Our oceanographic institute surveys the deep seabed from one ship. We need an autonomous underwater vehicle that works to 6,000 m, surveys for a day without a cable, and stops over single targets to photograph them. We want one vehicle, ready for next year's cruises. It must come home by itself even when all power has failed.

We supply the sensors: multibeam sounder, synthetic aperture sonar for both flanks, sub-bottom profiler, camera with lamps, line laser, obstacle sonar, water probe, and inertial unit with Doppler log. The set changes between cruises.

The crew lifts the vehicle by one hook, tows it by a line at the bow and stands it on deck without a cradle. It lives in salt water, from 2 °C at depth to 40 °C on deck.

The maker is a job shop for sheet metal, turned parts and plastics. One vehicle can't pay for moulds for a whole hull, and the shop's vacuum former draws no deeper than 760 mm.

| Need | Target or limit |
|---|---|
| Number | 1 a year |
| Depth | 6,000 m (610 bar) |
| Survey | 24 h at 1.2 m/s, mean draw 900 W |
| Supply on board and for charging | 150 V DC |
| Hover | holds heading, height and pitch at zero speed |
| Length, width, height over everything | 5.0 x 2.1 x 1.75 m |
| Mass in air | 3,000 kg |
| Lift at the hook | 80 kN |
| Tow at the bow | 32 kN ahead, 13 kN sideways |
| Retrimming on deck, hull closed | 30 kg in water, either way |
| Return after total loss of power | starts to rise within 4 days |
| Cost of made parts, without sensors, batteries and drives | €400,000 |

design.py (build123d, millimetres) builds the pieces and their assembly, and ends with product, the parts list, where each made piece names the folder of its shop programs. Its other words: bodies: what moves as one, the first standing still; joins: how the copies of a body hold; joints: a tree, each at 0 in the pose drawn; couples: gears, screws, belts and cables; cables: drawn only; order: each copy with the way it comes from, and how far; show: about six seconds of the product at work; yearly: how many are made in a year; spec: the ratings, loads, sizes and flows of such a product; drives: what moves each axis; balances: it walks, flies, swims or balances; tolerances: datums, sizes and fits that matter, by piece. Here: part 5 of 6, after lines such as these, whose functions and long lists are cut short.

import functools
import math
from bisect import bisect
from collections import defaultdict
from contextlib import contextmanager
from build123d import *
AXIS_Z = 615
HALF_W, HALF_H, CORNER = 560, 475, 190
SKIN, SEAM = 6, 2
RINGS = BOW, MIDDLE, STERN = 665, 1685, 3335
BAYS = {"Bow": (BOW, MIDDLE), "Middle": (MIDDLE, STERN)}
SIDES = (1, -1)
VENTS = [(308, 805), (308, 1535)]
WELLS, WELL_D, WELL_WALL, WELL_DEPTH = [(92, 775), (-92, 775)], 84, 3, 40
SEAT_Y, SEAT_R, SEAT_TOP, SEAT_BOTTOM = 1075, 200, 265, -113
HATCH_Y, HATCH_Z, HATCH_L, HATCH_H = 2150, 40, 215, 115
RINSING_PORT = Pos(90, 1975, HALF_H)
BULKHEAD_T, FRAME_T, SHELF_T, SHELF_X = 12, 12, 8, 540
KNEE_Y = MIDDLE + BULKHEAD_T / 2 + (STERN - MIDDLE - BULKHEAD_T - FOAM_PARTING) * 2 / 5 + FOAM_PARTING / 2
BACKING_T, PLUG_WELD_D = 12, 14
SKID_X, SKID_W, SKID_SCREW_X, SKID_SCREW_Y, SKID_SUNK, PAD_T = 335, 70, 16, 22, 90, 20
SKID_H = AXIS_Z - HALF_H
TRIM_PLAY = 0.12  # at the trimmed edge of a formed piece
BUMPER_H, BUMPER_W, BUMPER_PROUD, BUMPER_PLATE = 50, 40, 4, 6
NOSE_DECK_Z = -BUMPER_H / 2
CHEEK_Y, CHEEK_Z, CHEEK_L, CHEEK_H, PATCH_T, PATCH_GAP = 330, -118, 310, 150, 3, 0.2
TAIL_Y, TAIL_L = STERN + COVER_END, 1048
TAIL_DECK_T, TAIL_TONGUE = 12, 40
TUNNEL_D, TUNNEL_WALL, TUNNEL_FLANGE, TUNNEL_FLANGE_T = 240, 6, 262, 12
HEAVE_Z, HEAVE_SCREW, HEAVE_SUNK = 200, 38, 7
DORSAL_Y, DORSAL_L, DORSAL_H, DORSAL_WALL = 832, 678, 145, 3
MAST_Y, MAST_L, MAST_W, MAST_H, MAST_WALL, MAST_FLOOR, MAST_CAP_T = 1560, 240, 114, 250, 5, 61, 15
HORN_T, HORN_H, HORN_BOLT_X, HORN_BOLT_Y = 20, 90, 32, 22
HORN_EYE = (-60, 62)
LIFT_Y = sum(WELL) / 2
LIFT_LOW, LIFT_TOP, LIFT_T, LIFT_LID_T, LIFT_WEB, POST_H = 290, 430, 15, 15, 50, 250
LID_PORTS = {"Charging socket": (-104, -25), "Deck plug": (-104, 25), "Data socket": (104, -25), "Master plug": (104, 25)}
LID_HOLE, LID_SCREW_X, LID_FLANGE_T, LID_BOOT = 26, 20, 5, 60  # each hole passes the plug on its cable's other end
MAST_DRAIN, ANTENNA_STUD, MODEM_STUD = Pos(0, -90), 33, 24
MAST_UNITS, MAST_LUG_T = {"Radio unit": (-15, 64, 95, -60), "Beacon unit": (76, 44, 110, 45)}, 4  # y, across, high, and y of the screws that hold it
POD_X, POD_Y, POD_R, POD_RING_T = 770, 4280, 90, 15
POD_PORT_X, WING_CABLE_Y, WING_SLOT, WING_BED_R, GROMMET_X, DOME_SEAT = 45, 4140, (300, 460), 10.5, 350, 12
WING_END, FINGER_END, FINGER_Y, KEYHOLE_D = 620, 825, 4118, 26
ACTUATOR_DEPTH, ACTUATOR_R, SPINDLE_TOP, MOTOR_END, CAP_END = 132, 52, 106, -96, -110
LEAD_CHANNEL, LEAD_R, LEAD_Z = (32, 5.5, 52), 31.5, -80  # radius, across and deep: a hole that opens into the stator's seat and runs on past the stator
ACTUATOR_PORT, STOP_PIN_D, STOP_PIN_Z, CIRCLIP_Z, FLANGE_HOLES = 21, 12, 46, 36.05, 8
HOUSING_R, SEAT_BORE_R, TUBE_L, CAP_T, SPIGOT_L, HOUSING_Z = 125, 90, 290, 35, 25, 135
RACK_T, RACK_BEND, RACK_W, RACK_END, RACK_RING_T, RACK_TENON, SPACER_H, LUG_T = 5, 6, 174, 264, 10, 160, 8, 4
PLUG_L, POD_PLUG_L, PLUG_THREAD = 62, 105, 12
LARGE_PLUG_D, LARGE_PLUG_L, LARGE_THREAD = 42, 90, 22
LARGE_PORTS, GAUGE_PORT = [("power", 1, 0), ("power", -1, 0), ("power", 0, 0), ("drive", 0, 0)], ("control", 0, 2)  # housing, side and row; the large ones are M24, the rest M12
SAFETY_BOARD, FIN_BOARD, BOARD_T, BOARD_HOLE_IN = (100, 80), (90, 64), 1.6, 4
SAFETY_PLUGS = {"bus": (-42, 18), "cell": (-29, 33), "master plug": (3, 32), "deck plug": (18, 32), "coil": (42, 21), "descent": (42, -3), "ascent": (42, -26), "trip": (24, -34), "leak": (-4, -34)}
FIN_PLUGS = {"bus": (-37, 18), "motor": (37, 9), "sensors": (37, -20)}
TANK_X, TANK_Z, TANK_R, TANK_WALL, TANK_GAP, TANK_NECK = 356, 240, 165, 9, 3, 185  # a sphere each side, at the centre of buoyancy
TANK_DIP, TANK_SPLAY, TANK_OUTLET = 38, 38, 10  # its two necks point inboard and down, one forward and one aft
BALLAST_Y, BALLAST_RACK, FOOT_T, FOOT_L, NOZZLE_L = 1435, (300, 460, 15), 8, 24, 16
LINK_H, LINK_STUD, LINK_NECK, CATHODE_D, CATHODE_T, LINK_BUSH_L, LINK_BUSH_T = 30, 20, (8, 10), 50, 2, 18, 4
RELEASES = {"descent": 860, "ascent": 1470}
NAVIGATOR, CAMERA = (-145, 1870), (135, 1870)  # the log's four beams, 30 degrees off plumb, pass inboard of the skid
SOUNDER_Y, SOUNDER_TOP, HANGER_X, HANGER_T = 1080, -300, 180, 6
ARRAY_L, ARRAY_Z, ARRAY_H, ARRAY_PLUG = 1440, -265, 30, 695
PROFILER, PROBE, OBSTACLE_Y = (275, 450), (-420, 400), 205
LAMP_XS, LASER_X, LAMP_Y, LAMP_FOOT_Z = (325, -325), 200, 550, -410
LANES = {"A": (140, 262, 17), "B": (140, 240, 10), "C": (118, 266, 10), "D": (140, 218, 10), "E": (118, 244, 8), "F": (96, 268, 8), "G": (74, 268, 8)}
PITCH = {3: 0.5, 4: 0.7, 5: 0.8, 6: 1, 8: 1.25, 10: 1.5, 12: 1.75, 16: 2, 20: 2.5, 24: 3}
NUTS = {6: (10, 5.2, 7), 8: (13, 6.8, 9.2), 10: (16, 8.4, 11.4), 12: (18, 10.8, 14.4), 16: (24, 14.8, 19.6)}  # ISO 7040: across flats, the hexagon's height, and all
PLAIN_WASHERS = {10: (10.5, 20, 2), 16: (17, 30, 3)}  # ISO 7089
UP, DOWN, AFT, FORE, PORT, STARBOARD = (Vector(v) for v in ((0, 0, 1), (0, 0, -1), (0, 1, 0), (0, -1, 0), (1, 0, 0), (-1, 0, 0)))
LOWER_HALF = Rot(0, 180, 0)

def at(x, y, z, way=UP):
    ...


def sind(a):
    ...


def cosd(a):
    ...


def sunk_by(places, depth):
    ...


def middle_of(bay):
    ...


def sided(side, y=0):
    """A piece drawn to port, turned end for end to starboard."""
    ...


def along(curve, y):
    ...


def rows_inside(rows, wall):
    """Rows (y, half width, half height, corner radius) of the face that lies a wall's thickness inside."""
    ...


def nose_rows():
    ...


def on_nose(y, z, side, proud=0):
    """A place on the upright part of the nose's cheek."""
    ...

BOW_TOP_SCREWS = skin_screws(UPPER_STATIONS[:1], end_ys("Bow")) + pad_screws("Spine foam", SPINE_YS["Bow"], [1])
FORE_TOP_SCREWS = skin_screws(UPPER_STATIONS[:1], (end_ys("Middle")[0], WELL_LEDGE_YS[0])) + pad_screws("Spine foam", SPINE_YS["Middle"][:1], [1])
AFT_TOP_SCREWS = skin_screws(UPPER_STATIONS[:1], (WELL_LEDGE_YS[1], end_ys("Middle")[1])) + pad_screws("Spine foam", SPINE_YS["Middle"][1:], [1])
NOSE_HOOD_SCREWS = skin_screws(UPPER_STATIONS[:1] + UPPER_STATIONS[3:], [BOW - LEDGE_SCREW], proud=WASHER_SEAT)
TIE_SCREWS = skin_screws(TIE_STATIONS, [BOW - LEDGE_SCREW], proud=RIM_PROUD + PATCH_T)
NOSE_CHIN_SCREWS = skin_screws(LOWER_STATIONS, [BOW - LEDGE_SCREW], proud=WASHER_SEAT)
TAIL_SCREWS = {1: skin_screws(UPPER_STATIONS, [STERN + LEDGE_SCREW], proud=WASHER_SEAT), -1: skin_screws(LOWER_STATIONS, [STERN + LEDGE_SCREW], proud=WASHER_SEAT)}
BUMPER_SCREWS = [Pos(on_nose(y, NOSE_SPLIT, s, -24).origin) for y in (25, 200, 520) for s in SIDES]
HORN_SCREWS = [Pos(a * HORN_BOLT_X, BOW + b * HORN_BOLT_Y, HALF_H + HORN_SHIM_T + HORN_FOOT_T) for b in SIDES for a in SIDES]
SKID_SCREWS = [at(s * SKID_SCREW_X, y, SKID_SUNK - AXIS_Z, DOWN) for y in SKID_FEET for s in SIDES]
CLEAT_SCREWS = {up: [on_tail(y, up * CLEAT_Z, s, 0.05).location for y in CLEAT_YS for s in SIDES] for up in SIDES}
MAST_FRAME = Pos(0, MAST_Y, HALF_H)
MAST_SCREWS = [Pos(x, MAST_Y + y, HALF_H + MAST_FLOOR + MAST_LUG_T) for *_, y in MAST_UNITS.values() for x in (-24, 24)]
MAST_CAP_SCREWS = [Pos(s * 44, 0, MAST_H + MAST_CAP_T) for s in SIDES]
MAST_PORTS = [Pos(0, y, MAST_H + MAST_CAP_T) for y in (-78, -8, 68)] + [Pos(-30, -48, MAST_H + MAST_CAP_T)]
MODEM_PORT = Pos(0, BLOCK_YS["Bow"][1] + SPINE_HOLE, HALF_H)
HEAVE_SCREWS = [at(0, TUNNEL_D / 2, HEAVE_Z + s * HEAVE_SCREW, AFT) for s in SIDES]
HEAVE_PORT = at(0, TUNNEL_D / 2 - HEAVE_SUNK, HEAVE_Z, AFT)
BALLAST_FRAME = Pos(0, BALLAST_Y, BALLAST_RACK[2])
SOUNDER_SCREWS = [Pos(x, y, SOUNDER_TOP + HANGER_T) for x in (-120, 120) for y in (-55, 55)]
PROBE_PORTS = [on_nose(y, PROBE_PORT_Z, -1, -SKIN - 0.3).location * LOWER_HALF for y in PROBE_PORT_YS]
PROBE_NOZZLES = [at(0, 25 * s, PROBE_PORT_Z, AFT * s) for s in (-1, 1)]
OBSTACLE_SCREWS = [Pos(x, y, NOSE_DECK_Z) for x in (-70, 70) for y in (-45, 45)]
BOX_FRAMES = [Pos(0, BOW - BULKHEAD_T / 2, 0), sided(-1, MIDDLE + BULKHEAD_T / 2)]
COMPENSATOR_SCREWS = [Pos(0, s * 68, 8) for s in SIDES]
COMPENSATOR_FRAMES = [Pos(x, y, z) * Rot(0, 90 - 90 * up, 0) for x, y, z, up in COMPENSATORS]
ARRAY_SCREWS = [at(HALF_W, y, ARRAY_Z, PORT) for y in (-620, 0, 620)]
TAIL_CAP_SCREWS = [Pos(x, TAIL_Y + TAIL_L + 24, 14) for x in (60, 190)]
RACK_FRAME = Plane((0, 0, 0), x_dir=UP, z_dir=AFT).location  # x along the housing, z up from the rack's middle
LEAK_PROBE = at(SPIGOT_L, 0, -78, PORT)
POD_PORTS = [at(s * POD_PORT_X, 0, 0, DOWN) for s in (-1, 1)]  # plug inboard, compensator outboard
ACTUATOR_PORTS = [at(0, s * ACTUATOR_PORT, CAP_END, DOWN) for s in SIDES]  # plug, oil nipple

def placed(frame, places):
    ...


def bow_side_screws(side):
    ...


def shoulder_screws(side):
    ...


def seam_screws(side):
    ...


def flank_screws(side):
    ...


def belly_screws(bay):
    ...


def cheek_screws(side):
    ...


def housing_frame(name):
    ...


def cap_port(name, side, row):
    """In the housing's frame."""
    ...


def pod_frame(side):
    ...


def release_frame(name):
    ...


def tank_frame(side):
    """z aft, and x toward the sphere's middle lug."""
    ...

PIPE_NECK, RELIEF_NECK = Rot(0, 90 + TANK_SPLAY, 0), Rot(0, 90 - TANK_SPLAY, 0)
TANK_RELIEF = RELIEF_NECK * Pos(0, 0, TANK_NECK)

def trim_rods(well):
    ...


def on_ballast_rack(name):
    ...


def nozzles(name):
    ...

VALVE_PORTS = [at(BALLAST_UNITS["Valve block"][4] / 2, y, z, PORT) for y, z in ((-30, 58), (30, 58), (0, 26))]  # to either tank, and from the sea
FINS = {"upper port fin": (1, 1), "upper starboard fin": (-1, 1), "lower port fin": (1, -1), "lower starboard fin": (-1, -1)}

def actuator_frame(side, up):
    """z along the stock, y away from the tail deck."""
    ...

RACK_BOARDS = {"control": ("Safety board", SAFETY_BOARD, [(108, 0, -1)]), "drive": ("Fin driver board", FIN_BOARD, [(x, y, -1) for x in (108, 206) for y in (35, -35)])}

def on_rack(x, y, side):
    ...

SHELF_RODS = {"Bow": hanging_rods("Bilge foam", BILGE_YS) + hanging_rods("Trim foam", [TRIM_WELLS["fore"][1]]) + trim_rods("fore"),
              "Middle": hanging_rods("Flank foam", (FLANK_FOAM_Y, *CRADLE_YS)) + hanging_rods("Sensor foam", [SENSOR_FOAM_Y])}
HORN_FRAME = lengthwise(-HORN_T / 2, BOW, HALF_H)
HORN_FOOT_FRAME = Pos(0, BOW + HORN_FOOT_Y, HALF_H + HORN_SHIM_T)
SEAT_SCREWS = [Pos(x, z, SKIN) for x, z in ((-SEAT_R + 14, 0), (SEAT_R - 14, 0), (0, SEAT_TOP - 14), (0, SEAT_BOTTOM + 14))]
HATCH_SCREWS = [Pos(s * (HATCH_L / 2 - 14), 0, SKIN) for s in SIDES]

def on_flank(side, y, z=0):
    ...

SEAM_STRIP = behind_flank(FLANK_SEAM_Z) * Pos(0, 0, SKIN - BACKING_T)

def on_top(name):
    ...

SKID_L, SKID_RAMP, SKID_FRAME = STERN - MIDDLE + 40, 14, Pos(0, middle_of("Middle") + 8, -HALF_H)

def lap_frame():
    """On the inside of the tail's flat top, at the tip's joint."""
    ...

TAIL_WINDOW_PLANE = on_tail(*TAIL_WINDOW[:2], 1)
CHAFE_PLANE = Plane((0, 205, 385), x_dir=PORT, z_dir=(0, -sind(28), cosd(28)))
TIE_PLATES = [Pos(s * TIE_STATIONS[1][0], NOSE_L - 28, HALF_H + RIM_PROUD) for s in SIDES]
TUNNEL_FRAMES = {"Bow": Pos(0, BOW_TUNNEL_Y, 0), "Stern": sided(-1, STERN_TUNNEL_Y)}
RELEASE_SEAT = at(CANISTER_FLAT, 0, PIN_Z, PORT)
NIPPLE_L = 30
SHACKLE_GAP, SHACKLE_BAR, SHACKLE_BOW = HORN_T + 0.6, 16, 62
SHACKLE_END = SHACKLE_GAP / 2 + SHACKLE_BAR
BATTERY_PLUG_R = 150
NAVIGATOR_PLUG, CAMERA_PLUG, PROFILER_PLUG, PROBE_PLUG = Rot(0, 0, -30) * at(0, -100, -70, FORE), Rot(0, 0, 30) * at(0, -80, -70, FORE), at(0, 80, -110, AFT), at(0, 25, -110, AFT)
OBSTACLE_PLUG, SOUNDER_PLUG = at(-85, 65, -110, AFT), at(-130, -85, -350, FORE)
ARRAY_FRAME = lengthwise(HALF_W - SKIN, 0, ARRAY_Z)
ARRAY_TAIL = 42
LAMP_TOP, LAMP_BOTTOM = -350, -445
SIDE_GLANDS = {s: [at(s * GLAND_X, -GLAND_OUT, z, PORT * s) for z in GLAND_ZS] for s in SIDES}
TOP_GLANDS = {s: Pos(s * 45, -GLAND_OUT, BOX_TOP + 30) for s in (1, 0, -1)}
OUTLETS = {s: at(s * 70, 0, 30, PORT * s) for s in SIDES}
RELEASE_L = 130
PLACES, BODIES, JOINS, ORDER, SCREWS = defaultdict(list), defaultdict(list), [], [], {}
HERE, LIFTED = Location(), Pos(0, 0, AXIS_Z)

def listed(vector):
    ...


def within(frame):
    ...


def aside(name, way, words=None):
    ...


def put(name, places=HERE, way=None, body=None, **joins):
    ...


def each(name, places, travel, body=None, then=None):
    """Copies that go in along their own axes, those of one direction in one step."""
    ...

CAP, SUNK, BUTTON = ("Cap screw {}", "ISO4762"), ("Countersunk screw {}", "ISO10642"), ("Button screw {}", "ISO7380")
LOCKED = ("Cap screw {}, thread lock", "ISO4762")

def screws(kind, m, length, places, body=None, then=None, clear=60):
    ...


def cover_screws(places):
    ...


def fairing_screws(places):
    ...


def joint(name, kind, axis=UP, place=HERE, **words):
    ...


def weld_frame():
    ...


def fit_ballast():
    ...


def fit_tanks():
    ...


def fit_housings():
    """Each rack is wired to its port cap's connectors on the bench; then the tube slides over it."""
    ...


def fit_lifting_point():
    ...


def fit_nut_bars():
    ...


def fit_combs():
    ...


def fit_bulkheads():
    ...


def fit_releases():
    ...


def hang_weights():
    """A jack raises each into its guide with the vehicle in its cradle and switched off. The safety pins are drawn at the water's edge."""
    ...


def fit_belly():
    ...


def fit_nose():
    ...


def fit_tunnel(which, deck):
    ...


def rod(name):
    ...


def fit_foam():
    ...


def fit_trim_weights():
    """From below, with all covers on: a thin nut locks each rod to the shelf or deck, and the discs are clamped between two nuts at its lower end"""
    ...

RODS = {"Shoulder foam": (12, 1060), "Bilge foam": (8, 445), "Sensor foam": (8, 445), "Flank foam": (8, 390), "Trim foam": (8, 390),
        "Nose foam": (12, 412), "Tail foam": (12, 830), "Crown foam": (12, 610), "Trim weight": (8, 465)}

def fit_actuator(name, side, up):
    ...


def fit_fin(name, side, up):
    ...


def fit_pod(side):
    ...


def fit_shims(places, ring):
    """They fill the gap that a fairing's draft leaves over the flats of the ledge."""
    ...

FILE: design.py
def fit_tail():
    for frame in COMPENSATOR_FRAMES[1:]:
        with within(frame):
            put("Compensator", HERE, UP * 500)
            screws(CAP, 6, 16, COMPENSATOR_SCREWS)
    for name, (side, up) in FINS.items():
        fit_actuator(name, side, up)
    for name, up in (("Upper", 1), ("Lower", -1)):
        fit_shims(TAIL_SCREWS[up], STERN)
        with aside(f"{name.lower()} tail", UP * up * 550), within(Pos(0, TAIL_Y, 0) * Rot(0, 90 - 90 * up, 0)):
            shell = put(f"{name} tail fairing")
            lap = put("Lap strip", lap_frame(), DOWN * 30, glue=shell)
            put("Tail tip", HERE, AFT * 60, glue=[shell, lap])
        fairing_screws(TAIL_SCREWS[up])
    put("Tail window", TAIL_WINDOW_PLANE.location, TAIL_WINDOW_PLANE.z_dir * 50, glue=shell)
    for turn in (HERE, LOWER_HALF):
        with within(turn):
            put("Tail cap", Pos(0, TAIL_Y + TAIL_L, 0), AFT * 80)
            screws(CAP, 6, 20, TAIL_CAP_SCREWS)
    for side in SIDES:
        fit_pod(side)
    for up in SIDES:
        fairing_screws(CLEAT_SCREWS[up])
    for name, (side, up) in FINS.items():
        fit_fin(name, side, up)


def fit_lid(name, cover, place, holes):
    with within(place):
        put(f"{name} frame", Pos(0, 0, -BACKING_T), [DOWN * 30], glue=cover)
        put(f"{name} lid", HERE, UP * 30)
        screws(SUNK, 6, 18, holes)


def fit_covers():
    for bay in BAYS:
        with aside(f"{bay.lower()} belly", DOWN * 250):
            cover = put(f"{bay} belly cover", Pos(0, middle_of(bay), 0))
            for side in SIDES if bay == "Bow" else ():
                put("Strake", sided(side, middle_of(bay)), PORT * side * 30, glue=cover)
        cover_screws(belly_screws(bay))
    for side, hand in zip(SIDES, ("Port", "Starboard")):
        with aside(f"{hand.lower()} bow cover", PORT * side * 400):
            cover = put(f"{hand} bow cover", Pos(0, middle_of("Bow"), 0))
            vents = put("Vent plug", [Pos(side * x, y, HALF_H - SKIN) for x, y in VENTS], UP * 30, glue=cover)
            if side < 0:
                put("Vent knob", Pos(-VENTS[0][0], VENTS[0][1], HALF_H), UP * 30, glue=vents[0])
            fit_lid("Seat", cover, on_flank(side, SEAT_Y), SEAT_SCREWS)
        cover_screws(bow_side_screws(side))
        with within(sided(side, middle_of("Middle"))):
            put("Side array", ARRAY_FRAME * Rot(0, 0, 90 - 90 * side), PORT * 60)
            screws(CAP, 6, 16, ARRAY_SCREWS)
        with aside(f"{hand.lower()} flank cover", PORT * side * 50):
            cover = put(f"{hand} flank cover", on_flank(side, middle_of("Middle")))
            put("Seam strip", sided(side, middle_of("Middle")) * SEAM_STRIP, PORT * side * -30, glue=cover)
            fit_lid("Hatch", cover, on_flank(side, HATCH_Y, HATCH_Z), HATCH_SCREWS)
        cover_screws(flank_screws(side))
        put("Shoulder cover", sided(side, middle_of("Middle")), (PORT * side + UP) * 300)
        cover_screws(shoulder_screws(side))
        screws(SUNK, 6, 18, seam_screws(side))
        for ring in (MIDDLE, STERN):
            put("Shoulder guard", sided(side, ring), (PORT * side + UP) * 200, glue=f"Upper band-{RINGS.index(ring)}")
            put("Bilge guard", sided(side, ring), (PORT * side + DOWN) * 200, glue=f"Lower band-{RINGS.index(ring) + 1}")
    for name, holes in (("Fore top cover", FORE_TOP_SCREWS), ("Aft top cover", AFT_TOP_SCREWS)):
        put(name, on_top(name), UP * 400)
        cover_screws(holes)
    each("Hose nipple", [RINSING_PORT], 20)
    with aside("bow top", UP * 400):
        cover = put("Bow top cover", on_top("Bow top cover"))
        put("Well cup", [Pos(x, y, HALF_H) for x, y in WELLS], UP * 50, glue=cover)
        put("Acoustic modem", MODEM_PORT, UP * 30)
        each("Lock nut M12", [MODEM_PORT * at(0, 0, -SKIN, DOWN)], 30)
        put("Mast foot", MAST_FRAME, UP * 30)
        put("Mast", MAST_FRAME, UP * 30)
        for name in MAST_UNITS:
            put(name, MAST_FRAME * Pos(0, 0, MAST_FLOOR), UP * 300)
        screws(CAP, 6, 80, MAST_SCREWS)
        put("Lock nut M6", [at(p.position.X, p.position.Y, HALF_H - SKIN, DOWN) for p in MAST_SCREWS], DOWN * 20)
        put("Dorsal fairing", Pos(0, DORSAL_Y, HALF_H + TRIM_PLAY), UP * 300, glue=cover)
        with within(MAST_FRAME):
            with aside("mast head", UP * 40):
                put("Mast cap", Pos(0, 0, MAST_H))
                for name, place in zip(("Radio antenna", "Satellite antenna", "Strobe", "Beacon antenna"), MAST_PORTS):
                    put(name, place, UP * 40)
                each("Lock nut M12", [p * at(0, 0, -MAST_CAP_T, DOWN) for p in MAST_PORTS], 30)
            each("Tapping screw", MAST_CAP_SCREWS, 40)
    cover_screws(BOW_TOP_SCREWS)


SHACKLE = HORN_FRAME * Pos(*HORN_EYE, HORN_T / 2) * Rot(0, 0, 195)


def fit_fairings():
    put("Nose bumper", Pos(0, 0, NOSE_DECK_Z), [UP * 1, FORE * 700])
    put("Nose rim", Pos(0, 0, BUMPER_H / 2), [UP * 1, FORE * 700])
    screws(CAP, 6, 65, BUMPER_SCREWS)
    fit_shims(NOSE_HOOD_SCREWS + TIE_SCREWS + NOSE_CHIN_SCREWS, BOW)
    hood = put("Nose hood", HERE, FORE * 700)
    fairing_screws(NOSE_HOOD_SCREWS)
    put("Hinge plate", TIE_PLATES, UP * 30)
    screws(BUTTON, 6, 20, TIE_SCREWS)
    chafing = put("Chafing plate", CHAFE_PLANE.location, CHAFE_PLANE.z_dir * 100, glue=hood)
    put("Chafing bar", CHAFE_PLANE.location, CHAFE_PLANE.z_dir * 100, glue=chafing)
    with aside("chin", FORE * 700):
        put("Nose chin")
        each("Hose nipple", PROBE_PORTS, 20)
    fairing_screws(NOSE_CHIN_SCREWS)
    for side, hand in zip(SIDES, ("Port", "Starboard")):
        plane = on_nose(CHEEK_Y, CHEEK_Z, side)
        put(f"{hand} cheek hatch", plane.location, plane.z_dir * 100)
        screws(BUTTON, 3, 10, cheek_screws(side))
    put("Horn shim", Pos(0, BOW, HALF_H), UP * 50)
    with aside("towing horn", UP * 200):
        foot = put("Horn foot", HORN_FOOT_FRAME)
        put("Towing horn", HORN_FRAME, UP * 50, weld=foot)
    screws(LOCKED, 12, 70, HORN_SCREWS)
    put("Shackle bow", SHACKLE, Plane(SHACKLE).x_dir * 80, "shackle")
    each("Shackle pin", [SHACKLE], 70, "shackle")
    joint("shackle", "hinge", place=SHACKLE, slack=True)
    for side in SIDES:
        with within(Pos(side * SKID_X, 0, 0)):
            put("Skid", SKID_FRAME, DOWN * 80)
            each("Skid sleeve", SKID_SCREWS, SKID_H)
            each("Washer M10", SKID_SCREWS, SKID_H)
            screws(LOCKED, 10, 80, sunk_by(SKID_SCREWS, -PLAIN_WASHERS[10][2]))


SHELVES, GIRDERS, LEDGES = weld_frame()
fit_bulkheads()
fit_tunnel("Stern", TAIL_DECK_T / 2)
fit_tunnel("Bow", NOSE_DECK_Z)
fit_ballast()
fit_housings()
fit_lifting_point()
fit_nut_bars()
fit_combs()
fit_releases()
fit_belly()
fit_tanks()
fit_nose()
fit_foam()
fit_tail()
fit_covers()
fit_fairings()
fit_trim_weights()
hang_weights()


# ---- Harness

CABLES = []


def cable(d, *runs, finish="black rubber"):
    """Straight from corner to corner, with bends of 3.3 diameters."""
    points = [Vector(p) + UP * AXIS_Z for run in runs for p in (run if isinstance(run, list) else [run])]
    ways = [(b - a).normalized() for a, b in zip(points, points[1:])]
    through = [(points[0], ways[0])]
    for corner, before, after in zip(points[1:], ways, ways[1:]):
        back = 3.3 * d * math.tan(math.radians(before.get_angle(after)) / 2)
        through += [(corner - before * back, before), (corner + after * back, after)] if back > 0.01 else []
    through.append((points[-1], ways[-1]))
    CABLES.append({"d": d, "finish": finish, "through": [["frame", [round(c, 2) for c in p], listed(way)] for p, way in through]})


def out_of(place, tip, run):
    return [(place * Pos(0, 0, z)).position for z in (tip, tip + run)]


def into(place, tip, run):
    return out_of(place, tip, run)[::-1]


def port(name, side, row):
    return housing_frame(name) * cap_port(name, side, row)


def lane(name, side, *ys):
    return [(side * LANES[name][0], y, LANES[name][1]) for y in ys]


def under_lid(name):
    x, y = LID_PORTS[name]
    return at(x, LIFT_Y + y, LIFT_TOP, DOWN)


def nozzle(name, k):
    return BALLAST_FRAME * on_ballast_rack(name) * nozzles(name)[k]


def lay_trunks():
    fore, mid = ({x: frame * TOP_GLANDS[x * turn] for x in TOP_GLANDS} for frame, turn in zip(BOX_FRAMES, SIDES))
    for side, place in zip(SIDES, PLACES["Battery"]):
        cable(17, out_of(LIFTED.inverse() * place * at(BATTERY_PLUG_R, 0, 0, DOWN), LARGE_PLUG_L, 57), into(port("power", side, 0), LARGE_PLUG_L, 107), finish="orange rubber")
    cable(17, out_of(port("power", 0, 0), LARGE_PLUG_L, 57), lane("A", -1, 2023, 3297), into(port("drive", 0, 0), LARGE_PLUG_L, 57), finish="orange rubber")
    cable(10, out_of(port("power", 1, 1), PLUG_L, 40), (112, 2000, 165), (112, 1760, 175), (30, 1700, 200), into(nozzle("Pump drive", 4), NOZZLE_L, 59), finish="orange rubber")
    cable(10, out_of(port("power", 1, 2), PLUG_L, 45), (135, 2030, 140), lane("D", 1, 1900, 1165), into(port("control", 1, 2), PLUG_L, 43))
    cable(10, out_of(port("power", 1, 3), PLUG_L, 80), (120, 2000, 100), (135, 1935, 130), (118, 1880, 235), lane("B", 1, 1800, 600), into(fore[1], 0, 160))
    cable(10, out_of(port("power", 0, 1), PLUG_L, 60), (45, 1900, 73), into(mid[1], 0, 153))
    cable(7, out_of(under_lid("Deck plug"), LID_BOOT, 40), lane("F", -1, LIFT_Y + 25, 1205), into(port("control", 0, 1), PLUG_L, 83))
    cable(8, out_of(under_lid("Charging socket"), LID_BOOT, 40), lane("E", -1, LIFT_Y - 25, 2060), into(port("power", -1, 1), PLUG_L, 48), finish="orange rubber")
    cable(7, out_of(under_lid("Master plug"), LID_BOOT, 30), lane("G", 1, LIFT_Y + 25, 1195), into(port("control", 1, 3), PLUG_L, 73))
    cable(7, out_of(under_lid("Data socket"), LID_BOOT, 40), lane("F", 1, LIFT_Y - 25, 1175), into(port("control", 1, 0), PLUG_L, 53))
    cable(8, out_of(port("control", 1, 1), PLUG_L, 32), lane("E", 1, 1154, 3225), (110, 3300, 200), (110, 3300, 35), (0, 3300, 35), into(port("drive", 0, 1), PLUG_L, 30))
    cable(10, out_of(port("control", -1, 1), PLUG_L, 38), lane("B", -1, 1160, 1750), into(mid[-1], 0, 180))
    cable(8, out_of(port("control", -1, 2), PLUG_L, 72), lane("D", -1, 1194, 1520), (-120, 1560, 200), into(nozzle("Pump drive", 1), NOZZLE_L, 59))
    cable(10, out_of(port("control", -1, 3), PLUG_L, 53), (-140, 1175, 110), lane("D", -1, 1175, 600), into(fore[-1], 0, 160))
    cable(6, out_of(port("control", 0, 0), PLUG_L, 102), into(MODEM_PORT * Rot(180, 0, 0), MODEM_STUD, 100))
    cable(8, out_of(port("control", -1, 0), PLUG_L, 58), lane("G", -1, 1180, MAST_Y), into(at(0, MAST_Y, HALF_H + MAST_FLOOR, DOWN), 0, 268))
    for k, (name, x, y) in enumerate((("Radio unit", 0, -15), ("Radio unit", 0, 7), ("Beacon unit", 0, -8), ("Beacon unit", -12, 0))):
        middle, _, high, _ = MAST_UNITS[name]
        cable(4, out_of(MAST_FRAME * Pos(x, middle + y, MAST_FLOOR), high, 16), into(MAST_FRAME * MAST_PORTS[k] * Rot(180, 0, 0), ANTENNA_STUD, 16))
    cable(6, out_of(COMPENSATOR_FRAMES[0] * OUTLETS[1], 0, 25), (55, 1790, 40), into(mid[0], 0, 120), finish="clear")
    cable(6, out_of(COMPENSATOR_FRAMES[0] * OUTLETS[-1], 0, 25), lane("C", -1, 1850, 620), into(fore[0], 0, 140), finish="clear")

def lay_ballast():
    """Oil runs from the reservoir through pump and intensifier and back; water from either sphere through the valve block and the intensifier to the sea."""
    def arch(d, first, last, height, **words):
        cable(d, *(way(p, NOZZLE_L, height - p.position.Z - NOZZLE_L) for way, p in ((out_of, nozzle(*first)), (into, nozzle(*last)))), **words)

    for first, last in ((("Oil reservoir", 0), ("Ballast pump", 0)), (("Ballast pump", 1), ("Intensifier", 0)), (("Intensifier", 1), ("Oil reservoir", 1)),
                        (("Intensifier", 2), ("Valve block", 0)), (("Intensifier", 3), ("Valve block", 1))):
        arch(8, first, last, 182, finish="steel")
    arch(8, ("Pump drive", 0), ("Ballast pump", 2), 182, finish="orange rubber")
    arch(6, ("Pump drive", 5), ("Valve block", 2), 165)
    for side, union, plug in zip(SIDES, placed(BALLAST_FRAME * on_ballast_rack("Valve block"), VALVE_PORTS), (3, 2)):
        probe, pipe = (tank_frame(side) * PIPE_NECK * Pos(s * TANK_OUTLET, 0, 0) for s in SIDES)
        forward = [(side * 140, 2040, 60), (side * 140, 1790, 60)] if side > 0 else [(-148, 2040, 60), (-148, 1725, 60)]
        cable(8, out_of(pipe, TANK_NECK, 160), forward, into(union, NIPPLE_L, 35), finish="steel")
        cable(6, out_of(pipe, TANK_R - TANK_WALL, -60), (side * TANK_X, KNEE_Y, TANK_Z - 60), (side * TANK_X, KNEE_Y, TANK_Z - TANK_R + TANK_WALL + 1), finish="clear")  # the dip hose
        cable(6, out_of(probe, TANK_NECK, 150), (side * 148, 2040, 85), (side * 148, 1760, 85), (side * 70, 1700, 175), into(nozzle("Pump drive", plug), NOZZLE_L, 34))


def lay_drives():
    cable(10, out_of(port("drive", 1, 0), PLUG_L, 140), into(TUNNEL_FRAMES["Stern"] * HEAVE_PORT, PLUG_L + HEAVE_SUNK, 25), finish="orange rubber")
    cable(10, out_of(port("drive", -1, 0), PLUG_L, 38), (-50, 3250, 266), lane("C", 1, 3250, 650), into(TUNNEL_FRAMES["Bow"] * HEAVE_PORT, PLUG_L + HEAVE_SUNK, 38), finish="orange rubber")
    for side, up in FINS.values():
        plug, nipple = placed(actuator_frame(side, up), ACTUATOR_PORTS)
        past_tunnel = [(side * 140, 3440, 32)] if up > 0 else [(side * 100, 3405, 60), (side * 100, 3405, -30), (side * 140, 3500, -30)]
        cable(8, out_of(port("drive", side, 2 if up > 0 else 3), PLUG_L, 130), past_tunnel, (side * 140, 3745, up * 32), into(plug, PLUG_L, 32))
        through_deck = [(side * 125, 3935, 25), (side * 125, 3875, 25)] if up > 0 else [(side * 125, 3900, -55)]
        cable(6, out_of(COMPENSATOR_FRAMES[1 if up > 0 else 2] * OUTLETS[-side], 0, 55), through_deck, into(nipple, NIPPLE_L, 22), finish="clear")
    in_bed = TAIL_DECK_T / 2 + 5
    for side in SIDES:
        aft = [(110, 3400, 88), (140, 3490, 55), (140, 3720, 55), (110, 3800, 60), (110, WING_CABLE_Y, 30)]
        wing = [(x, WING_CABLE_Y, z) for x, z in ((300, in_bed + 1), (340, 0), (405, 0), (445, side * in_bed), (WING_END + 10, side * in_bed))]
        cable(9, out_of(port("drive", side, 1), PLUG_L, 130), [(side * x, y, z) for x, y, z in aft + wing], into(pod_frame(side) * POD_PORTS[0], POD_PLUG_L, POD_Y - POD_PLUG_L - WING_CABLE_Y), finish="orange rubber")


def lay_sensors():
    def drop(box, side, row, run, *rest):
        cable(7, out_of(BOX_FRAMES[box] * SIDE_GLANDS[side * SIDES[box]][row], 0, run), *rest)

    release = {name: release_frame(name) * RELEASE_SEAT * Pos(0, 0, RELEASE_L) for name in RELEASES}
    lamps = {x: Pos(x, LAMP_Y, LAMP_TOP) for x in (*LAMP_XS, LASER_X)}
    drop(0, 1, 0, 40, into(Pos(*PROFILER) * PROFILER_PLUG, 20, 40))
    drop(0, 1, 1, 55, (215, 700, -163), into(release["descent"], 20, 29))
    drop(0, 1, 2, 200, into(lamps[LAMP_XS[0]], 20, 50))
    drop(0, 1, 3, 80, into(lamps[LASER_X], 20, 40))
    drop(0, -1, 0, 55, (-150, 380, -110), into(Pos(0, OBSTACLE_Y) * OBSTACLE_PLUG, 20, 22))
    drop(0, -1, 1, 100, into(Pos(*PROBE) * PROBE_PLUG, 30, 35))
    for skin, nozzle_end in zip(PROBE_PORTS, placed(Pos(*PROBE), PROBE_NOZZLES)):
        cable(8, out_of(skin, NIPPLE_L, 30), into(nozzle_end, NOZZLE_L, 25), finish="clear")  # the probe's intake and outlet
    drop(0, -1, 2, 65, (-160, 700, -197), into(Pos(0, SOUNDER_Y) * SOUNDER_PLUG, 20, 60))
    drop(0, -1, 3, 200, into(lamps[LAMP_XS[1]], 20, 40))
    drop(1, 1, 0, 50, into(Pos(*CAMERA) * CAMERA_PLUG, 20, 45))
    drop(1, 1, 1, 120, into(release["ascent"], 20, 29))
    drop(1, -1, 0, 60, into(Pos(*NAVIGATOR) * NAVIGATOR_PLUG, 20, 48))
    for side in SIDES:
        drop(1, side, 2, 220, into(at(side * (HALF_W - SKIN), middle_of("Middle") - ARRAY_PLUG, ARRAY_Z, STARBOARD * side), ARRAY_TAIL, 110))


def lead(frame, d, *runs, finish="red plastic"):
    cable(d, [(frame * Pos(p)).position for run in runs for p in (run if isinstance(run, list) else [run])], finish=finish)


def through_cap(spot, x, k, count):
    """From a connector's inner end along its hole to x; it is lead k of so many that share the hole."""
    apart, thread_length = (6, LARGE_THREAD) if spot in LARGE_PORTS else (3.4 * (count > 1), PLUG_THREAD)
    start = (RACK_FRAME.inverse() * cap_port(*spot) * Pos(0, 0, -thread_length)).position + (0, apart * cosd(360 * k / count), apart * sind(360 * k / count))
    return [start, (x, start.Y, start.Z)]


def leak_probe(x):
    return out_of(LEAK_PROBE, 6, x - SPIGOT_L - 6)


def harness(name):
    """For the leads in one housing, each of several cores, in its rack's coordinates: a lead, a port's mouth, and the ways off and onto a board's plug."""
    def mouth(side, row, x, k=0, count=1):
        return through_cap((name, side, row), x, k, count)

    def off(board, plug, run, beside=0):
        x, y = {"control": SAFETY_PLUGS, "drive": FIN_PLUGS}[name][plug]
        return out_of(on_rack(*RACK_BOARDS[name][2][board]) * Pos(x, y + beside), SPACER_H + BOARD_T, run)

    return functools.partial(lead, housing_frame(name) * RACK_FRAME), mouth, off, lambda *plug: off(*plug)[::-1]


def wire_control_rack():
    wire, mouth, off, onto = harness("control")
    wire(3, mouth(1, 2, 32, 1, 6), (45, 51, 7), (52, 51, 7))  # 24 V and 12 V to vehicle computer
    wire(2.5, mouth(0, 1, 40), (103, -9, -45), onto(0, "deck plug", 17))  # deck plug to safety board
    wire(2.5, mouth(1, 3, 40, 1, 2), onto(0, "master plug", 20))  # master plug's first loop to safety board
    wire(2, mouth(1, 3, 36, 0, 2), mouth(1, 2, 36, 3, 6)[::-1])  # its second loop, on to the batteries' enable
    wire(2.5, mouth(1, 2, 28.5, 4, 6), onto(0, "coil", 21))  # safety board to contactor's coil
    wire(2, mouth(1, 2, 44.5, 5, 6), onto(0, "trip", 18))  # safety board to the batteries' trip
    wire(2, mouth(1, 2, 27.5, 0, 6), onto(0, "leak", 18, 2))  # other housings' leak probes to safety board
    wire(4, mouth(-1, 0, 29.5), (69, -36, 69.5), (69, -36, 47.5))  # mast to vehicle computer
    wire(3, mouth(0, 0, 31), (46, 0, 43), (52, 0, 43))  # modem to vehicle computer
    wire(3, mouth(1, 1, 28), (49, 51, 19), (52, 51, 19))  # CAN of the drives to vehicle computer
    wire(2.5, mouth(-1, 2, 31), (46, -51, 7), (52, -51, 7))  # CAN of the ballast to vehicle computer
    wire(2.5, mouth(0, 2, 33), (38, 36, -12), (42, 36, 7), (52, 36, 7))  # depth gauge to vehicle computer
    wire(3, mouth(1, 0, 32.5), (154.5, 36, 50), (169, 36, 50))  # data socket to payload computer
    wire(3, mouth(-1, 1, 32.5, 0, 2), (65, -5, -38), (171.5, 38, -24), (177, 38, -24))  # middle junction box to switch
    wire(2.5, mouth(-1, 1, 30, 1, 2), (85, -34, -41), onto(0, "ascent", 18))  # safety board to ascent release
    wire(3, mouth(-1, 3, 67.5, 0, 2), (171.5, 16, -24), (177, 16, -24))  # forward junction box to switch
    wire(2.5, mouth(-1, 3, 62.5, 1, 2), onto(0, "descent", 17))  # safety board to descent release
    wire(4, (127, -18, 47.5), (127, -18, 67.5), (165.5, -18, 53), (169, -18, 53))  # vehicle computer to payload computer, with 24 V
    wire(3, (144, 51, 7), (148, 51, 7), (172, 51, -7), (177, 51, -7))  # vehicle computer to switch, with 12 V
    wire(3, (169, 51, 10), (157, 51, 10), (159, 60, -8), (177, 60, -8))  # payload computer to switch
    wire(3, off(0, "bus", 19), (55, -10, -34), (35.5, 46, 7), (52, 46, 7))  # safety board to vehicle computer, with 24 V
    wire(4, off(0, "cell", 22), (119.5, -33, -39), (177, -33, -39))  # emergency cell's two poles and its charging lead to safety board
    wire(2, leak_probe(37), onto(0, "leak", 16, -2))  # leak probe to safety board


def wire_power_rack():
    wire, mouth, _, _ = harness("power")
    wire(6.4, mouth(1, 0, 30, 0, 4), (67, -33, 36), (72, -33, 36))  # port battery to its fuse, plus
    wire(6.4, mouth(1, 0, 34, 2, 4), (66, -41, 36), (72, -41, 36))  # port battery, minus
    wire(6.4, mouth(-1, 0, 30, 0, 4), (67, 40, 36), (72, 40, 36))  # starboard battery to its fuse, plus
    wire(6.4, mouth(-1, 0, 30, 2, 4), (67, 33, 36), (72, 33, 36))  # starboard battery, minus
    wire(6.4, mouth(0, 0, 28, 0, 4), (63, 3, 36), (72, 3, 36))  # 150 V to drive housing, plus
    wire(6.4, mouth(0, 0, 28, 2, 4), (62, -4, 36), (72, -4, 36))  # to drive housing, minus
    wire(7, mouth(1, 1, 28), (69, -53, 20), (72, -53, 20))  # 150 V to pump drive
    wire(7, mouth(-1, 1, 33), (71, 85, 19), (99, 78, 19), (99, 59, 19))  # charging socket to its fuse
    wire(6.4, (138, -25, 36), (155, -25, 36), (178, -10.5, 36), (178, 2, 36))  # fuses to contactor
    wire(6.4, (178, 2, 29), (178, -11, 29), (152, -26, 29), (138, -26, 29))  # contactor to the fuses of drives and pump
    wire(5, mouth(1, 2, 27.5), (110, -76, -20), (168.5, -60, -20), (172, -60, -20))  # distribution to control housing
    wire(5, mouth(1, 3, 59), (168.5, -36, -27), (172, -36, -27))  # distribution to forward junction box
    wire(5, mouth(0, 1, 29), (168.5, -16, -27), (172, -16, -27))  # distribution to middle junction box
    wire(4, (138, 11, -21), (147.5, 11, -21), (176, -1.5, -21), (176, -11, -21))  # 48 V to distribution
    wire(4, (172, 12, -14), (158, 12, -14), (158, -15, -14), (172, -15, -14))  # 24 V to distribution
    wire(3, (172, -57, 9), (157, -57, 9), (159.5, -52, -11), (172, -52, -11))  # 12 V to distribution
    wire(3, (138, 53, 11), (149, 53, 11), (148.5, 62, -7), (138, 62, -7))  # 150 V to 48 V converter
    wire(3, (138, 53, 7), (142, 53, 7), (168, 53, -7), (172, 53, -7))  # 150 V to 24 V converter
    wire(2.5, (138, -15, 17), (172, -15, 17))  # 150 V to 12 V converter
    wire(2.5, (138, -54, 8), (147.5, -54, 8), (147, -54, -9), (138, -54, -9))  # both poles to insulation monitor
    wire(2.5, mouth(1, 0, 28.5, 3, 4), (72, -61, 33), (169.5, -61, -7), (172, -61, -7))  # port battery's enable and trip to distribution
    wire(2.5, mouth(-1, 0, 31.5, 3, 4), (51, 32, -5), (71, 5, -15), (169.5, -15, -18), (172, -15, -18))  # starboard battery's enable and trip to distribution
    wire(3, (172, -60, -10), (164, -60, -10), (151, -55, 3), (163, 6, 18), (172, 6, 18))  # coil and the fins' 24 V to contactor
    wire(3, mouth(0, 0, 35.5, 1, 4), (170.5, 6, 52), (172, 6, 52))  # the fins' 24 V to drive housing
    wire(2.5, (138, -49, -25), (172, -49, -25))  # monitor's alarm to distribution
    wire(2, leak_probe(34.5), (169.5, -23, -29), (172, -23, -29))  # leak probe to distribution


def wire_drive_rack():
    wire, mouth, off, onto = harness("drive")
    wire(6.4, mouth(0, 0, 30, 0, 4), (114, 2, 28), (119, 2, 28))  # 150 V to the branch fuses, plus
    wire(6.4, mouth(0, 0, 30, 2, 4), (114, -5, 28), (119, -5, 28))  # to the branch fuses, minus
    for x in (130, 180):  # 150 V and CAN from each branch fuse to its drive
        for side in SIDES:
            wire(7, (x, side * 25, 18), (x, side * 33, 18))
    wire(7, mouth(1, 1, 69))  # port main thruster to its drive
    wire(7, mouth(-1, 1, 69))  # starboard main thruster to its drive
    wire(6, mouth(1, 0, 128), (163.5, 38, 29), (169, 38, 29))  # stern heave thruster to its drive
    wire(6, mouth(-1, 0, 128), (163.5, -38, 29), (169, -38, 29))  # bow heave thruster to its drive
    wire(3, mouth(1, 2, 27.5, 0, 2), onto(0, "motor", 25))  # upper port fin's motor to its board
    wire(2.5, mouth(1, 2, 27, 1, 2), (56, 54, -27), onto(0, "sensors", 19))  # upper port fin's sensors to its board
    wire(3, mouth(-1, 2, 27.5, 0, 2), (101, -43, -33), onto(1, "motor", 20))  # upper starboard fin's motor to its board
    wire(2.5, mouth(-1, 2, 27.5, 1, 2), (89, -43, -35), onto(1, "sensors", 18))  # upper starboard fin's sensors to its board
    wire(3, mouth(1, 3, 97.5, 0, 2), onto(2, "motor", 19))  # lower port fin's motor to its board
    wire(2.5, mouth(1, 3, 26.5, 1, 2), onto(2, "sensors", 18))  # lower port fin's sensors to its board
    wire(3, mouth(-1, 3, 96.5, 0, 2), onto(3, "motor", 19))  # lower starboard fin's motor to its board
    wire(2.5, mouth(-1, 3, 26.5, 1, 2), onto(3, "sensors", 18))  # lower starboard fin's sensors to its board
    wire(3, mouth(0, 0, 56, 1, 4), (48, 52, -14), onto(0, "bus", 29, -2))  # 24 V to the first board
    wire(2.5, mouth(0, 1, 30.5, 0, 2), (66, -54, -48), onto(1, "bus", 12, -2))  # CAN to the boards
    wire(2.5, mouth(0, 1, 33, 1, 2), (45, -34, 2), (102.5, -21, 19), (119, -21, 19))  # CAN to the drives
    wire(2.5, off(0, "bus", 19, 2), onto(2, "bus", 19, -2))  # 24 V and CAN from board to board
    wire(2.5, off(2, "bus", 19, 2), onto(3, "bus", 19, -2))
    wire(2.5, off(3, "bus", 19, 2), onto(1, "bus", 19, 2))
    wire(2, leak_probe(39), (49, 34, 4), (125, 4, 46.5), (125, 4, 34.5))  # leak probe to the CAN terminals


def lay_motor_leads():
    """Three phases to each stator, and the encoder's lead, which passes a spare hole of the circular spline and the channel beside the stator. In an actuator they lie in half a turn, so that its cap comes off."""
    for side, up in FINS.values():
        for r in (ACTUATOR_PORT - 2, ACTUATOR_PORT, ACTUATOR_PORT + 2):
            turn = [(r * cosd(a), r * sind(a), -82) for a in range(90, -91, -30)]
            lead(actuator_frame(side, up), 1.2, (0, r, CAP_END + PLUG_THREAD), turn, (0, -r, -77))
        round_rotor = [(LEAD_R, 0, 6), (LEAD_R, 0, LEAD_Z), (21, 1, LEAD_Z), (15, 15, LEAD_Z), (-2.5, ACTUATOR_PORT, LEAD_Z)]
        lead(actuator_frame(side, up), 1.6, round_rotor, (-2.5, ACTUATOR_PORT, CAP_END + PLUG_THREAD))
    for side in SIDES:
        for phase in (-3, 0, 3):
            lead(pod_frame(side), 2.5, (-POD_PORT_X, phase, PLUG_THREAD), (-POD_PORT_X, phase, 20), (-POD_PORT_X - 3, phase, 27))


def lay_recovery_line():
    """From the shackle over the tunnel's mouth and the chafing plate, and down past the bumper."""
    rows = [(y, high) for y, _, high, _ in rows_inside(nose_rows(), -17)]
    over = [(0, y, along(rows, y)) for y in (300, 240, 180, 120, 70, 30, 5)]
    cable(12, (SHACKLE * Pos(SHACKLE_BOW, 0, 0)).position, over, (0, -14, 40), (0, -14, 20 - AXIS_Z), finish="red plastic")
    CABLES[-1]["through"][0][0] = "shackle"


lay_trunks()
lay_ballast()
lay_drives()
lay_sensors()
wire_control_rack()
wire_power_rack()
wire_drive_rack()
lay_motor_leads()
lay_recovery_line()


# ---- Pieces

YELLOW, BLACK, GREY = "#f2d319", "#17181a", "#8b8e8d"
MADE = {
    ("aluminium 5052-H32", GREY + " paint"): [
        "Bow bulkhead", "Middle bulkhead", "Stern bulkhead", "Bow shelf", "Middle shelf", "Bow side frame", "Middle side frame", "Lower ledge", "Bow band", "Upper band", "Lower band",
        "Bow rail", "Middle rail", "Bow rail ledge", "Middle rail ledge", "Bow stringer", "Middle stringer", "Well ledge", "Towing pad", "Tag eye", "Nose deck", "Gusset", "Fin bracket", "Pod ring",
        "Corbel", "Skid pad", "Tail girder", "Tail spar", "Tail cleat", "Weight guide"],
    ("aluminium 5083-H116", GREY + " paint"): ["Knee", "Upper ledge"],
    ("aluminium 5083-H116", YELLOW + " paint"): ["Tail deck"],
    ("aluminium 5052-H32", "anodised aluminium"): ["Nose rim", "Hinge plate", "Sounder hanger", "Control rack", "Power rack", "Drive rack", "Sonar strip"],
    ("aluminium 6061-T6", "#e9e9e4 paint"): ["Motor can", "Motor cover"],
    ("titanium grade 2", "titanium"): [
        "Lift cheek", "Lift web", "Lift lid", "Lifting post", "Docking disc", "Lifting eye", "Housing tube", "Control cap", "Power cap", "Drive cap", "Rear cap",
        "Bearing housing", "Motor housing", "Actuator cap", "Stop ring", "Nut bar"],
    ("titanium grade 2", BLACK + " paint"): ["Towing horn"],
    ("titanium grade 2", GREY + " paint"): ["Horn foot"],
    ("stainless steel 316", "stainless steel"): ["Spindle", "Rotor shaft", "Fin stock", "Propeller shaft", "Battery strap", "Release canister"],
    ("mild steel S235", YELLOW + " paint"): ["Drop weight", "Trim weight"],
    ("mild steel S235", "zinc steel"): ["Weight stem"],
    ("ASA", YELLOW + " plastic"): [
        "Nose hood", "Nose chin", "Upper tail fairing", "Lower tail fairing", "Tail tip", "Dorsal fairing", "Port bow cover", "Starboard bow cover", "Shoulder cover", "Port flank cover", "Starboard flank cover",
        "Bow belly cover", "Middle belly cover", "Bow top cover", "Fore top cover", "Aft top cover", "Seat lid", "Seat frame", "Hatch lid", "Hatch frame", "Seam strip", "Lap strip"],
    ("PVC", YELLOW + " plastic"): ["Bow tunnel", "Stern tunnel", "Tunnel flange", "Well cup"],
    ("ASA", "#3a3b38 plastic"): ["Vent plug", "Rack ring"],
    ("phenolic laminate", YELLOW + " paint"): ["Wing half", "Tapped wing half"],
    ("phenolic laminate", BLACK + " paint"): ["Fin half", "Tapped fin half"],
    ("phenolic laminate", "#6b4a2b plastic"): ["Lift shim", "Horn shim"],
    ("acetal (POM)", "#f1f1ec plastic"): ["Housing saddle", "Housing collar", "Battery saddle", "Ballast rack"],
    ("acetal (POM)", BLACK + " plastic"): ["Spinner", "Mast cap"],
    ("HDPE", BLACK + " plastic"): ["Nose bumper", "Skid"],
    ("rubber CR", "black rubber"): ["Shoulder guard", "Bilge guard", "Strake", "Cable comb"],
    ("PA12", YELLOW + " paint"): ["Tail cap", "Port cheek hatch"],
    ("PA12", "#dcdcd2 paint"): ["Starboard cheek hatch"],
    ("PA12", "#e9e9e4 paint"): ["Pod dome"],
    ("PA12", GREY + " paint"): ["Chafing plate"],
    ("PA12", "#3a3b38 paint"): ["Chafing bar", "Tail window"],
    ("PA12", "#d8c792 paint"): ["Mast"],
    ("PVC", "#d8c792 paint"): ["Mast foot"],
    ("PA12", BLACK + " paint"): ["Port propeller", "Starboard propeller"],
    ("FR4", "green plastic"): ["Safety board", "Fin driver board"],
}


def thread(m, place, start, end, male=False):
    return {"male": male, "d": m, "pitch": PITCH[m], "from": listed((place * Pos(0, 0, start)).position), "to": listed((place * Pos(0, 0, end)).position)}


def unit(what, material, grams, finish=None, threads=()):
    return {"bought": what, "material": material, "finish": finish or material, "grams": grams, **({"threads": list(threads)} if threads else {})}


EXTRAS = {
    **{f"{bay} shelf": {"threads": [thread(8, Pos(0, -middle_of(bay), 0) * p, 0, SHELF_T) for p in rods]} for bay, rods in SHELF_RODS.items()},
    "Tail deck": {"threads": [thread(8, p, -TAIL_DECK_T / 2, TAIL_DECK_T / 2) for p in trim_rods("aft")]},
    "Nose chin": {"inside": BLACK + " paint"},
}
STUD, MODEM_THREAD, ANTENNA_THREAD = ([thread(12, HERE, 0, -length, True)] for length in (PLUG_THREAD, MODEM_STUD, ANTENNA_STUD))
STEEL, TITANIUM, BLACK_PLASTIC = "stainless steel", "titanium", BLACK + " plastic"
GEAR = "strain wave gear set, size 20, ratio 100, 40 N m rated, 82 N m peak"
FIN_MOTOR = "frameless brushless motor 60 x 25, 24 V 30 W, 0.6 N m rated, 1.3 N m peak, with Hall sensors"
MAIN_MOTOR = "frameless brushless motor 140 x 50, 150 V 1600 W, 14 N m rated, 25 N m peak, with Hall sensor encoder"
HEAVE = "oil-filled brushless thruster 150 V 950 W, 5 N m, 300 N, 6000 m, with Hall sensor encoder and compensator"
# At 610 bar the 4:1 intensifier, 85% efficient, asks 180 bar of the pump, and the pump, 90% efficient, 5.1 N m of its motor; 1.1 l of water go out in a minute.
PUMP_UNIT = "oil-filled brushless motor 150 V 1900 W, 6 N m, with Hall sensor encoder, on an oil pump of 1.6 cm3, 250 bar, 6000 m"
RELEASE = "oil-filled linear actuator 16 to 30 V 20 W, 900 N, stroke 12, 6000 m, with potentiometer and end switch; a spring keeps its duplex pin out until it is powered"
ENCODER = "absolute magnetic ring encoder, 17 bits, 5 V"
SHACKLE_UNIT = "bow shackle with M20 screw pin, 3.25 t"
BOUGHT = {
    **{name: {"bought": size, "finish": STEEL} for name, size in SCREWS.items()},
    # The strain wave gear's screws stand in oil and are of alloy steel: 9 N m on the flexspline's, 2 N m on the circular spline's. All others are A4 stainless.
    **{name: {"bought": f"{SCREWS[name]} class 12.9", "finish": "blackened steel"} for name in ("Cap screw M5x12, thread lock", "Cap screw M3x20, thread lock")},
    **{rod(name): {"bought": rod(name).replace("Rod", "ROD"), "finish": STEEL} for name in RODS},
    **{f"Lock nut M{m}": {"bought": f"ISO7040 M{m}", "finish": STEEL} for m in NUTS},
    **{name: {"bought": size, "finish": STEEL} for name, size in (
        ("Spinner screw, thread lock", "ISO10642 M10x50"), ("Tapping screw", "TAPPING 4.8x32"), ("Stop pin", "ISO2338 12x28"), ("Set screw, thread lock", "ISO4026 M8x16"), ("Drive pin", "ISO2338 6x50"),
        ("Port screw, thread seal", "ISO4026 M6x8"), ("Thin nut M8", "ISO4035 M8"))},
    **{f"Washer M{m}": {"bought": f"ISO7089 M{m}", "finish": STEEL} for m in PLAIN_WASHERS},
    **{f"Insulating bush M{m}": unit(f"flanged insulating bush for M{m}, glass epoxy laminate", "FR4", grams, "#9db88a plastic") for m, grams in ((10, 2), (12, 6), (16, 5))},
    **{name: {"bought": f"ORING {size}", "material": "rubber NBR", "finish": "black rubber"} for name, size in (
        ("Housing O-ring", "174x3.53"), ("Motor housing O-ring", "76x2.5"), ("Actuator cap O-ring", "56x2.5"), ("Motor cover O-ring", "136x2.5"))},
    **{f"Bearing {size} {which} ring": {"bought": f"BEARING {size}"} for size in ("6001", "6005") for which in ("outer", "inner")},
    "Bearing 6010 outer ring": unit("ball bearing 6010, 50 x 80 x 16", "steel", 170),
    "Bearing 6010 inner ring": unit("ball bearing 6010, 50 x 80 x 16", "steel", 90),
    "Stock seal": unit("lip seal DIN 3760 50 x 68 x 8, FKM", "rubber FKM", 22, "black rubber"),
    "Shaft seal": unit("lip seal DIN 3760 30 x 40 x 7, FKM", "rubber FKM", 8, "black rubber"),
    "Rotor key": unit("parallel key DIN 6885 A 8 x 7 x 32", STEEL, 13),
    "Wave generator key": unit("parallel key DIN 6885 A 4 x 4 x 12", STEEL, 1.4),
    "Wave generator spacer": unit("spacer sleeve 16 x 12.1 x 9", STEEL, 6),
    "End washer": unit("shaft end washer 4.3 x 16 x 1.5", STEEL, 2.2),
    "Wide washer": unit("washer ISO 7093 M6, 18 x 1.6", STEEL, 2.8, YELLOW + " paint"),
    "Foam washer M8": unit("washer ISO 7094 M8, 28 x 3", STEEL, 13),
    "Foam washer M12": unit("washer ISO 7094 M12, 44 x 3", STEEL, 33),
    "Shim": unit("shim washer 6.2 x 18 x 0.5", STEEL, 0.9),
    "Spacer sleeve": unit("spacer sleeve 12 x 8.4 x 12", STEEL, 5.5),
    "Skid sleeve": unit("spacer sleeve 14 x 10.5 x 50", STEEL, 27),
    "Circlip": unit("circlip DIN 471 50 x 2", "steel", 10),
    "Grommet": unit("split rubber grommet 14 x 9 x 20", "rubber CR", 2, "black rubber"),
    "Insulating washer": unit("insulating washer 13 x 24 x 2, glass epoxy laminate", "FR4", 1.2, "#9db88a plastic"),
    "Vent knob": unit("rubber bung 28 with a knob", "rubber CR", 13, YELLOW + " rubber"),
    "Heat pad": unit("heat-conducting silicone edge channel 16 x 8, 3 W/mK", "rubber silicone", 45, "#c9a0a0 rubber"),
    "Flexspline": unit(GEAR, "steel", 70),
    "Circular spline": unit(GEAR, "steel", 130),
    "Wave generator": unit(GEAR, "steel", 90),
    "Fin motor stator": unit(FIN_MOTOR, "steel", 260, "copper"),
    "Fin motor rotor": unit(FIN_MOTOR, "steel", 130),
    "Encoder ring": unit(ENCODER, "steel", 50),
    "Encoder head": unit(ENCODER, "plastic", 12, "green plastic"),
    "Thruster stator": unit(MAIN_MOTOR, "steel", 3300, "copper"),
    "Thruster rotor": unit(MAIN_MOTOR, "steel", 1900),
    "Heave thruster": unit(HEAVE, TITANIUM, 4200, BLACK_PLASTIC, [*(thread(6, p, -TUNNEL_WALL, -18) for p in HEAVE_SCREWS), thread(12, HEAVE_PORT, 0, -13)]),
    "Heave propeller": unit(HEAVE, "plastic", 450, BLACK_PLASTIC),
    "Ballast pump": unit(PUMP_UNIT, TITANIUM, 13700),
    "Ballast pump shaft": unit(PUMP_UNIT, STEEL, 310),
    "Oil reservoir": unit("pressure-compensated oil reservoir 1.2 l with filter", TITANIUM, 3000),
    "Intensifier": unit("double-acting intensifier 4:1, oil 250 bar to sea water 1000 bar, with its reversing and check valves", TITANIUM, 9500),
    "Valve block": unit("sea water valve block 700 bar, 24 V: flood valve with flow restrictor, and a valve for each tank, all shut without power", TITANIUM, 2600,
                        threads=[thread(12, p, 0, -PLUG_THREAD - 2) for p in VALVE_PORTS]),
    "Pump drive": unit("brushless servo drive 200 V 20 A with CAN, valve outputs and level inputs, in a titanium bottle for 6000 m", TITANIUM, 2600),
    "Release actuator": unit(RELEASE, TITANIUM, 700, threads=[thread(16, HERE, 0, -PLUG_THREAD, True)]),
    "Release pin": unit(RELEASE, STEEL, 36),
    "Galvanic link": unit("galvanic timed release M12 with a magnesium neck 8 across, 10 kN, parts after three days in the sea", "magnesium", 20, "aluminium",
                          [thread(12, HERE, s * LINK_H / 2, s * (LINK_H / 2 + LINK_STUD), True) for s in SIDES]),
    "Link cathode": unit("cathode disc 12.2 x 50 x 2 for a galvanic timed release", "copper", 33),
    "Link bush": unit("insulating threaded bush M20 to M12, glass epoxy laminate", "FR4", 10, "#9db88a plastic", [thread(20, HERE, 0, -LINK_BUSH_L, True), thread(12, HERE, LINK_BUSH_T, 2 - LINK_BUSH_L)]),
    "Safety pin": unit("ball lock pin 12 x 200", STEEL, 250),
    "Battery": unit("lithium-ion battery 150 V 94 Ah 14000 Wh with protection, fuse, thermistors, relief valve, and a two-pole contactor with enable and trip leads, in a titanium pressure case for 6000 m", TITANIUM, 260000),
    "Ballast tank": unit("welded sphere 330 x 312 in titanium grade 5, 15.9 l, for 610 bar from outside or inside, with three lugs and a level probe", TITANIUM, 13500,
                         threads=[thread(12, TANK_RELIEF, 0, -PLUG_THREAD - 2)]),
    "Tank relief valve": unit("sea water relief valve M12, opens at 10 bar over the sea, 1000 bar outside", TITANIUM, 35, threads=STUD),
    "Navigator": unit("inertial unit with 300 kHz Doppler log, 24 V 25 W, 6000 m", TITANIUM, 38000),
    "Camera": unit("still camera 24 V 15 W, 6000 m", TITANIUM, 19000),
    "Multibeam sounder": unit("multibeam sounder 400 kHz, 48 V 90 W, 6000 m", TITANIUM, 32000, BLACK_PLASTIC, [thread(8, p, -HANGER_T, -28) for p in SOUNDER_SCREWS]),
    "Obstacle sonar": unit("forward-looking sonar 24 V 30 W, 6000 m", "plastic", 18000, BLACK_PLASTIC, [thread(8, p, -BUMPER_PLATE, -28) for p in OBSTACLE_SCREWS]),
    "Sub-bottom profiler": unit("sub-bottom profiler 2 to 16 kHz, 48 V 60 W, 6000 m", TITANIUM, 16000, BLACK_PLASTIC),
    "Side array": unit("synthetic aperture sonar array, 48 V 60 W, 6000 m", "plastic", 1800, "#2b2c2e plastic"),
    "Water probe": unit("conductivity, temperature and oxygen probe with its own pump, 12 V 5 W, 6000 m", TITANIUM, 1600),
    "Lamp": unit("LED flash lamp 48 V 30 W, 6000 m", TITANIUM, 1500),
    "Laser profiler": unit("line laser 12 V 5 W, 6000 m", TITANIUM, 900),
    "Acoustic modem": unit("acoustic modem and transponder 24 V 20 W, with its own cells for 30 days, 6000 m", TITANIUM, 1500, BLACK_PLASTIC, MODEM_THREAD),
    "Radio antenna": unit("whip antenna for radio and wireless network, 6000 m", "plastic", 150, BLACK_PLASTIC, ANTENNA_THREAD),
    "Satellite antenna": unit("satellite positioning and messaging antenna, 6000 m", "plastic", 200, BLACK_PLASTIC, ANTENNA_THREAD),
    "Strobe": unit("strobe 12 V 2 W, 6000 m", "glass", 250, BLACK_PLASTIC, ANTENNA_THREAD),
    "Beacon antenna": unit("antenna for a recovery beacon, VHF and satellite, 6000 m", "plastic", 70, "red plastic", ANTENNA_THREAD),
    "Radio unit": unit("satellite positioning receiver, satellite modem and wireless network radio, 12 V 8 W, with Ethernet, in a bottle for 6000 m", TITANIUM, 850),
    "Beacon unit": unit("recovery beacon, VHF and satellite, with strobe driver, pressure switch and its own cells for 10 days, in a bottle for 6000 m", TITANIUM, 480),
    "Leak probe": unit("leak probe with two gilt electrodes and a wick, 5 V", "plastic", 4, "blue plastic"),
    "Deck plug": unit("pull-out stop switch, 24 V: wet-mateable shorting plug in a flanged in-line socket, moulded onto its cable, 800 bar", "plastic", 130, "red plastic"),
    "Master plug": unit("pull-out master switch with two separate loops, 24 V: wet-mateable shorting plug in a flanged in-line socket, moulded onto its cable, 800 bar", "plastic", 130, "orange plastic"),
    "Data socket": unit("wet-mateable flanged in-line Ethernet socket with blanking cap, moulded onto its cable, 800 bar", TITANIUM, 130, "black rubber"),
    "Charging socket": unit("wet-mateable flanged in-line socket with blanking cap, moulded onto its cable, 600 V 25 A, 800 bar", TITANIUM, 130, "black rubber"),
    "Junction box": unit("oil-filled junction box with eleven glands, 6000 m", "plastic", 2800, BLACK_PLASTIC),
    "Compensator": unit("spring-loaded oil compensator 0.8 l, 0.5 bar", "plastic", 2100, BLACK_PLASTIC),
    # The connectors differ in their pins, from 2 for power to 21 for signals, and are drawn and listed alike
    "Connector": unit("wet-mateable keyed bulkhead connector with plug, 600 V 50 A, 800 bar", TITANIUM, 80, "black rubber", STUD),
    "Large connector": unit("wet-mateable keyed bulkhead connector M24, 42 across, with plug, two poles of 600 V 100 A and four pilots, 800 bar", TITANIUM, 420, "black rubber", [thread(24, HERE, 0, -LARGE_THREAD, True)]),
    "Relief valve": unit("pressure relief valve M12 with vacuum test port, opens at 0.7 bar from inside, 1000 bar outside", TITANIUM, 35, threads=STUD),
    "Heave connector": unit("wet-mateable keyed bulkhead connector with long hexagon and plug, 600 V 25 A, 800 bar", TITANIUM, 90, "black rubber", STUD),
    "Pod connector": unit("wet-mateable keyed bulkhead connector with long plug, 600 V 25 A, 800 bar", TITANIUM, 120, "black rubber", STUD),
    "Hose nipple": unit("hose nipple M12 with face seal", TITANIUM, 17, threads=STUD),
    "Pipe union": unit("compression union M12 for 8 mm pipe, with face seal, 700 bar", TITANIUM, 40, threads=STUD),
    "Depth gauge": unit("quartz pressure sensor 700 bar, 12 V", TITANIUM, 180, threads=STUD),
    "Inlet filter": unit("sintered sea water inlet filter M12", TITANIUM, 90, threads=STUD),
    "Pod compensator": unit("spring-loaded rolling-diaphragm oil compensator 40 ml, 0.5 bar, with indicator rod, on an M12 stub", "plastic", 140, BLACK_PLASTIC, STUD),
    "Oil plug": unit("screw plug M8 with face seal", TITANIUM, 4, threads=[thread(8, HERE, 0, -8, True)]),
    "Seal sleeve": unit("shaft sleeve 25 x 30 x 23 with a ground chromium oxide ceramic face", STEEL, 39),
    "Anode": unit("zinc anode, 70 x 25", "zinc", 560),
    # The shackle's pin is moused with wire, which is left off
    "Shackle bow": unit(SHACKLE_UNIT, STEEL, 480, threads=[thread(20, HERE, -SHACKLE_GAP / 2, -SHACKLE_END)]),
    "Shackle pin": unit(SHACKLE_UNIT, STEEL, 180, threads=[thread(20, HERE, -SHACKLE_GAP / 2, -SHACKLE_END, True)]),
    "Board spacer": unit("hexagon spacer M3 x 8, male and female", "brass", 2, threads=[thread(3, HERE, 0, -RACK_T, True), thread(3, HERE, SPACER_H, 2)]),
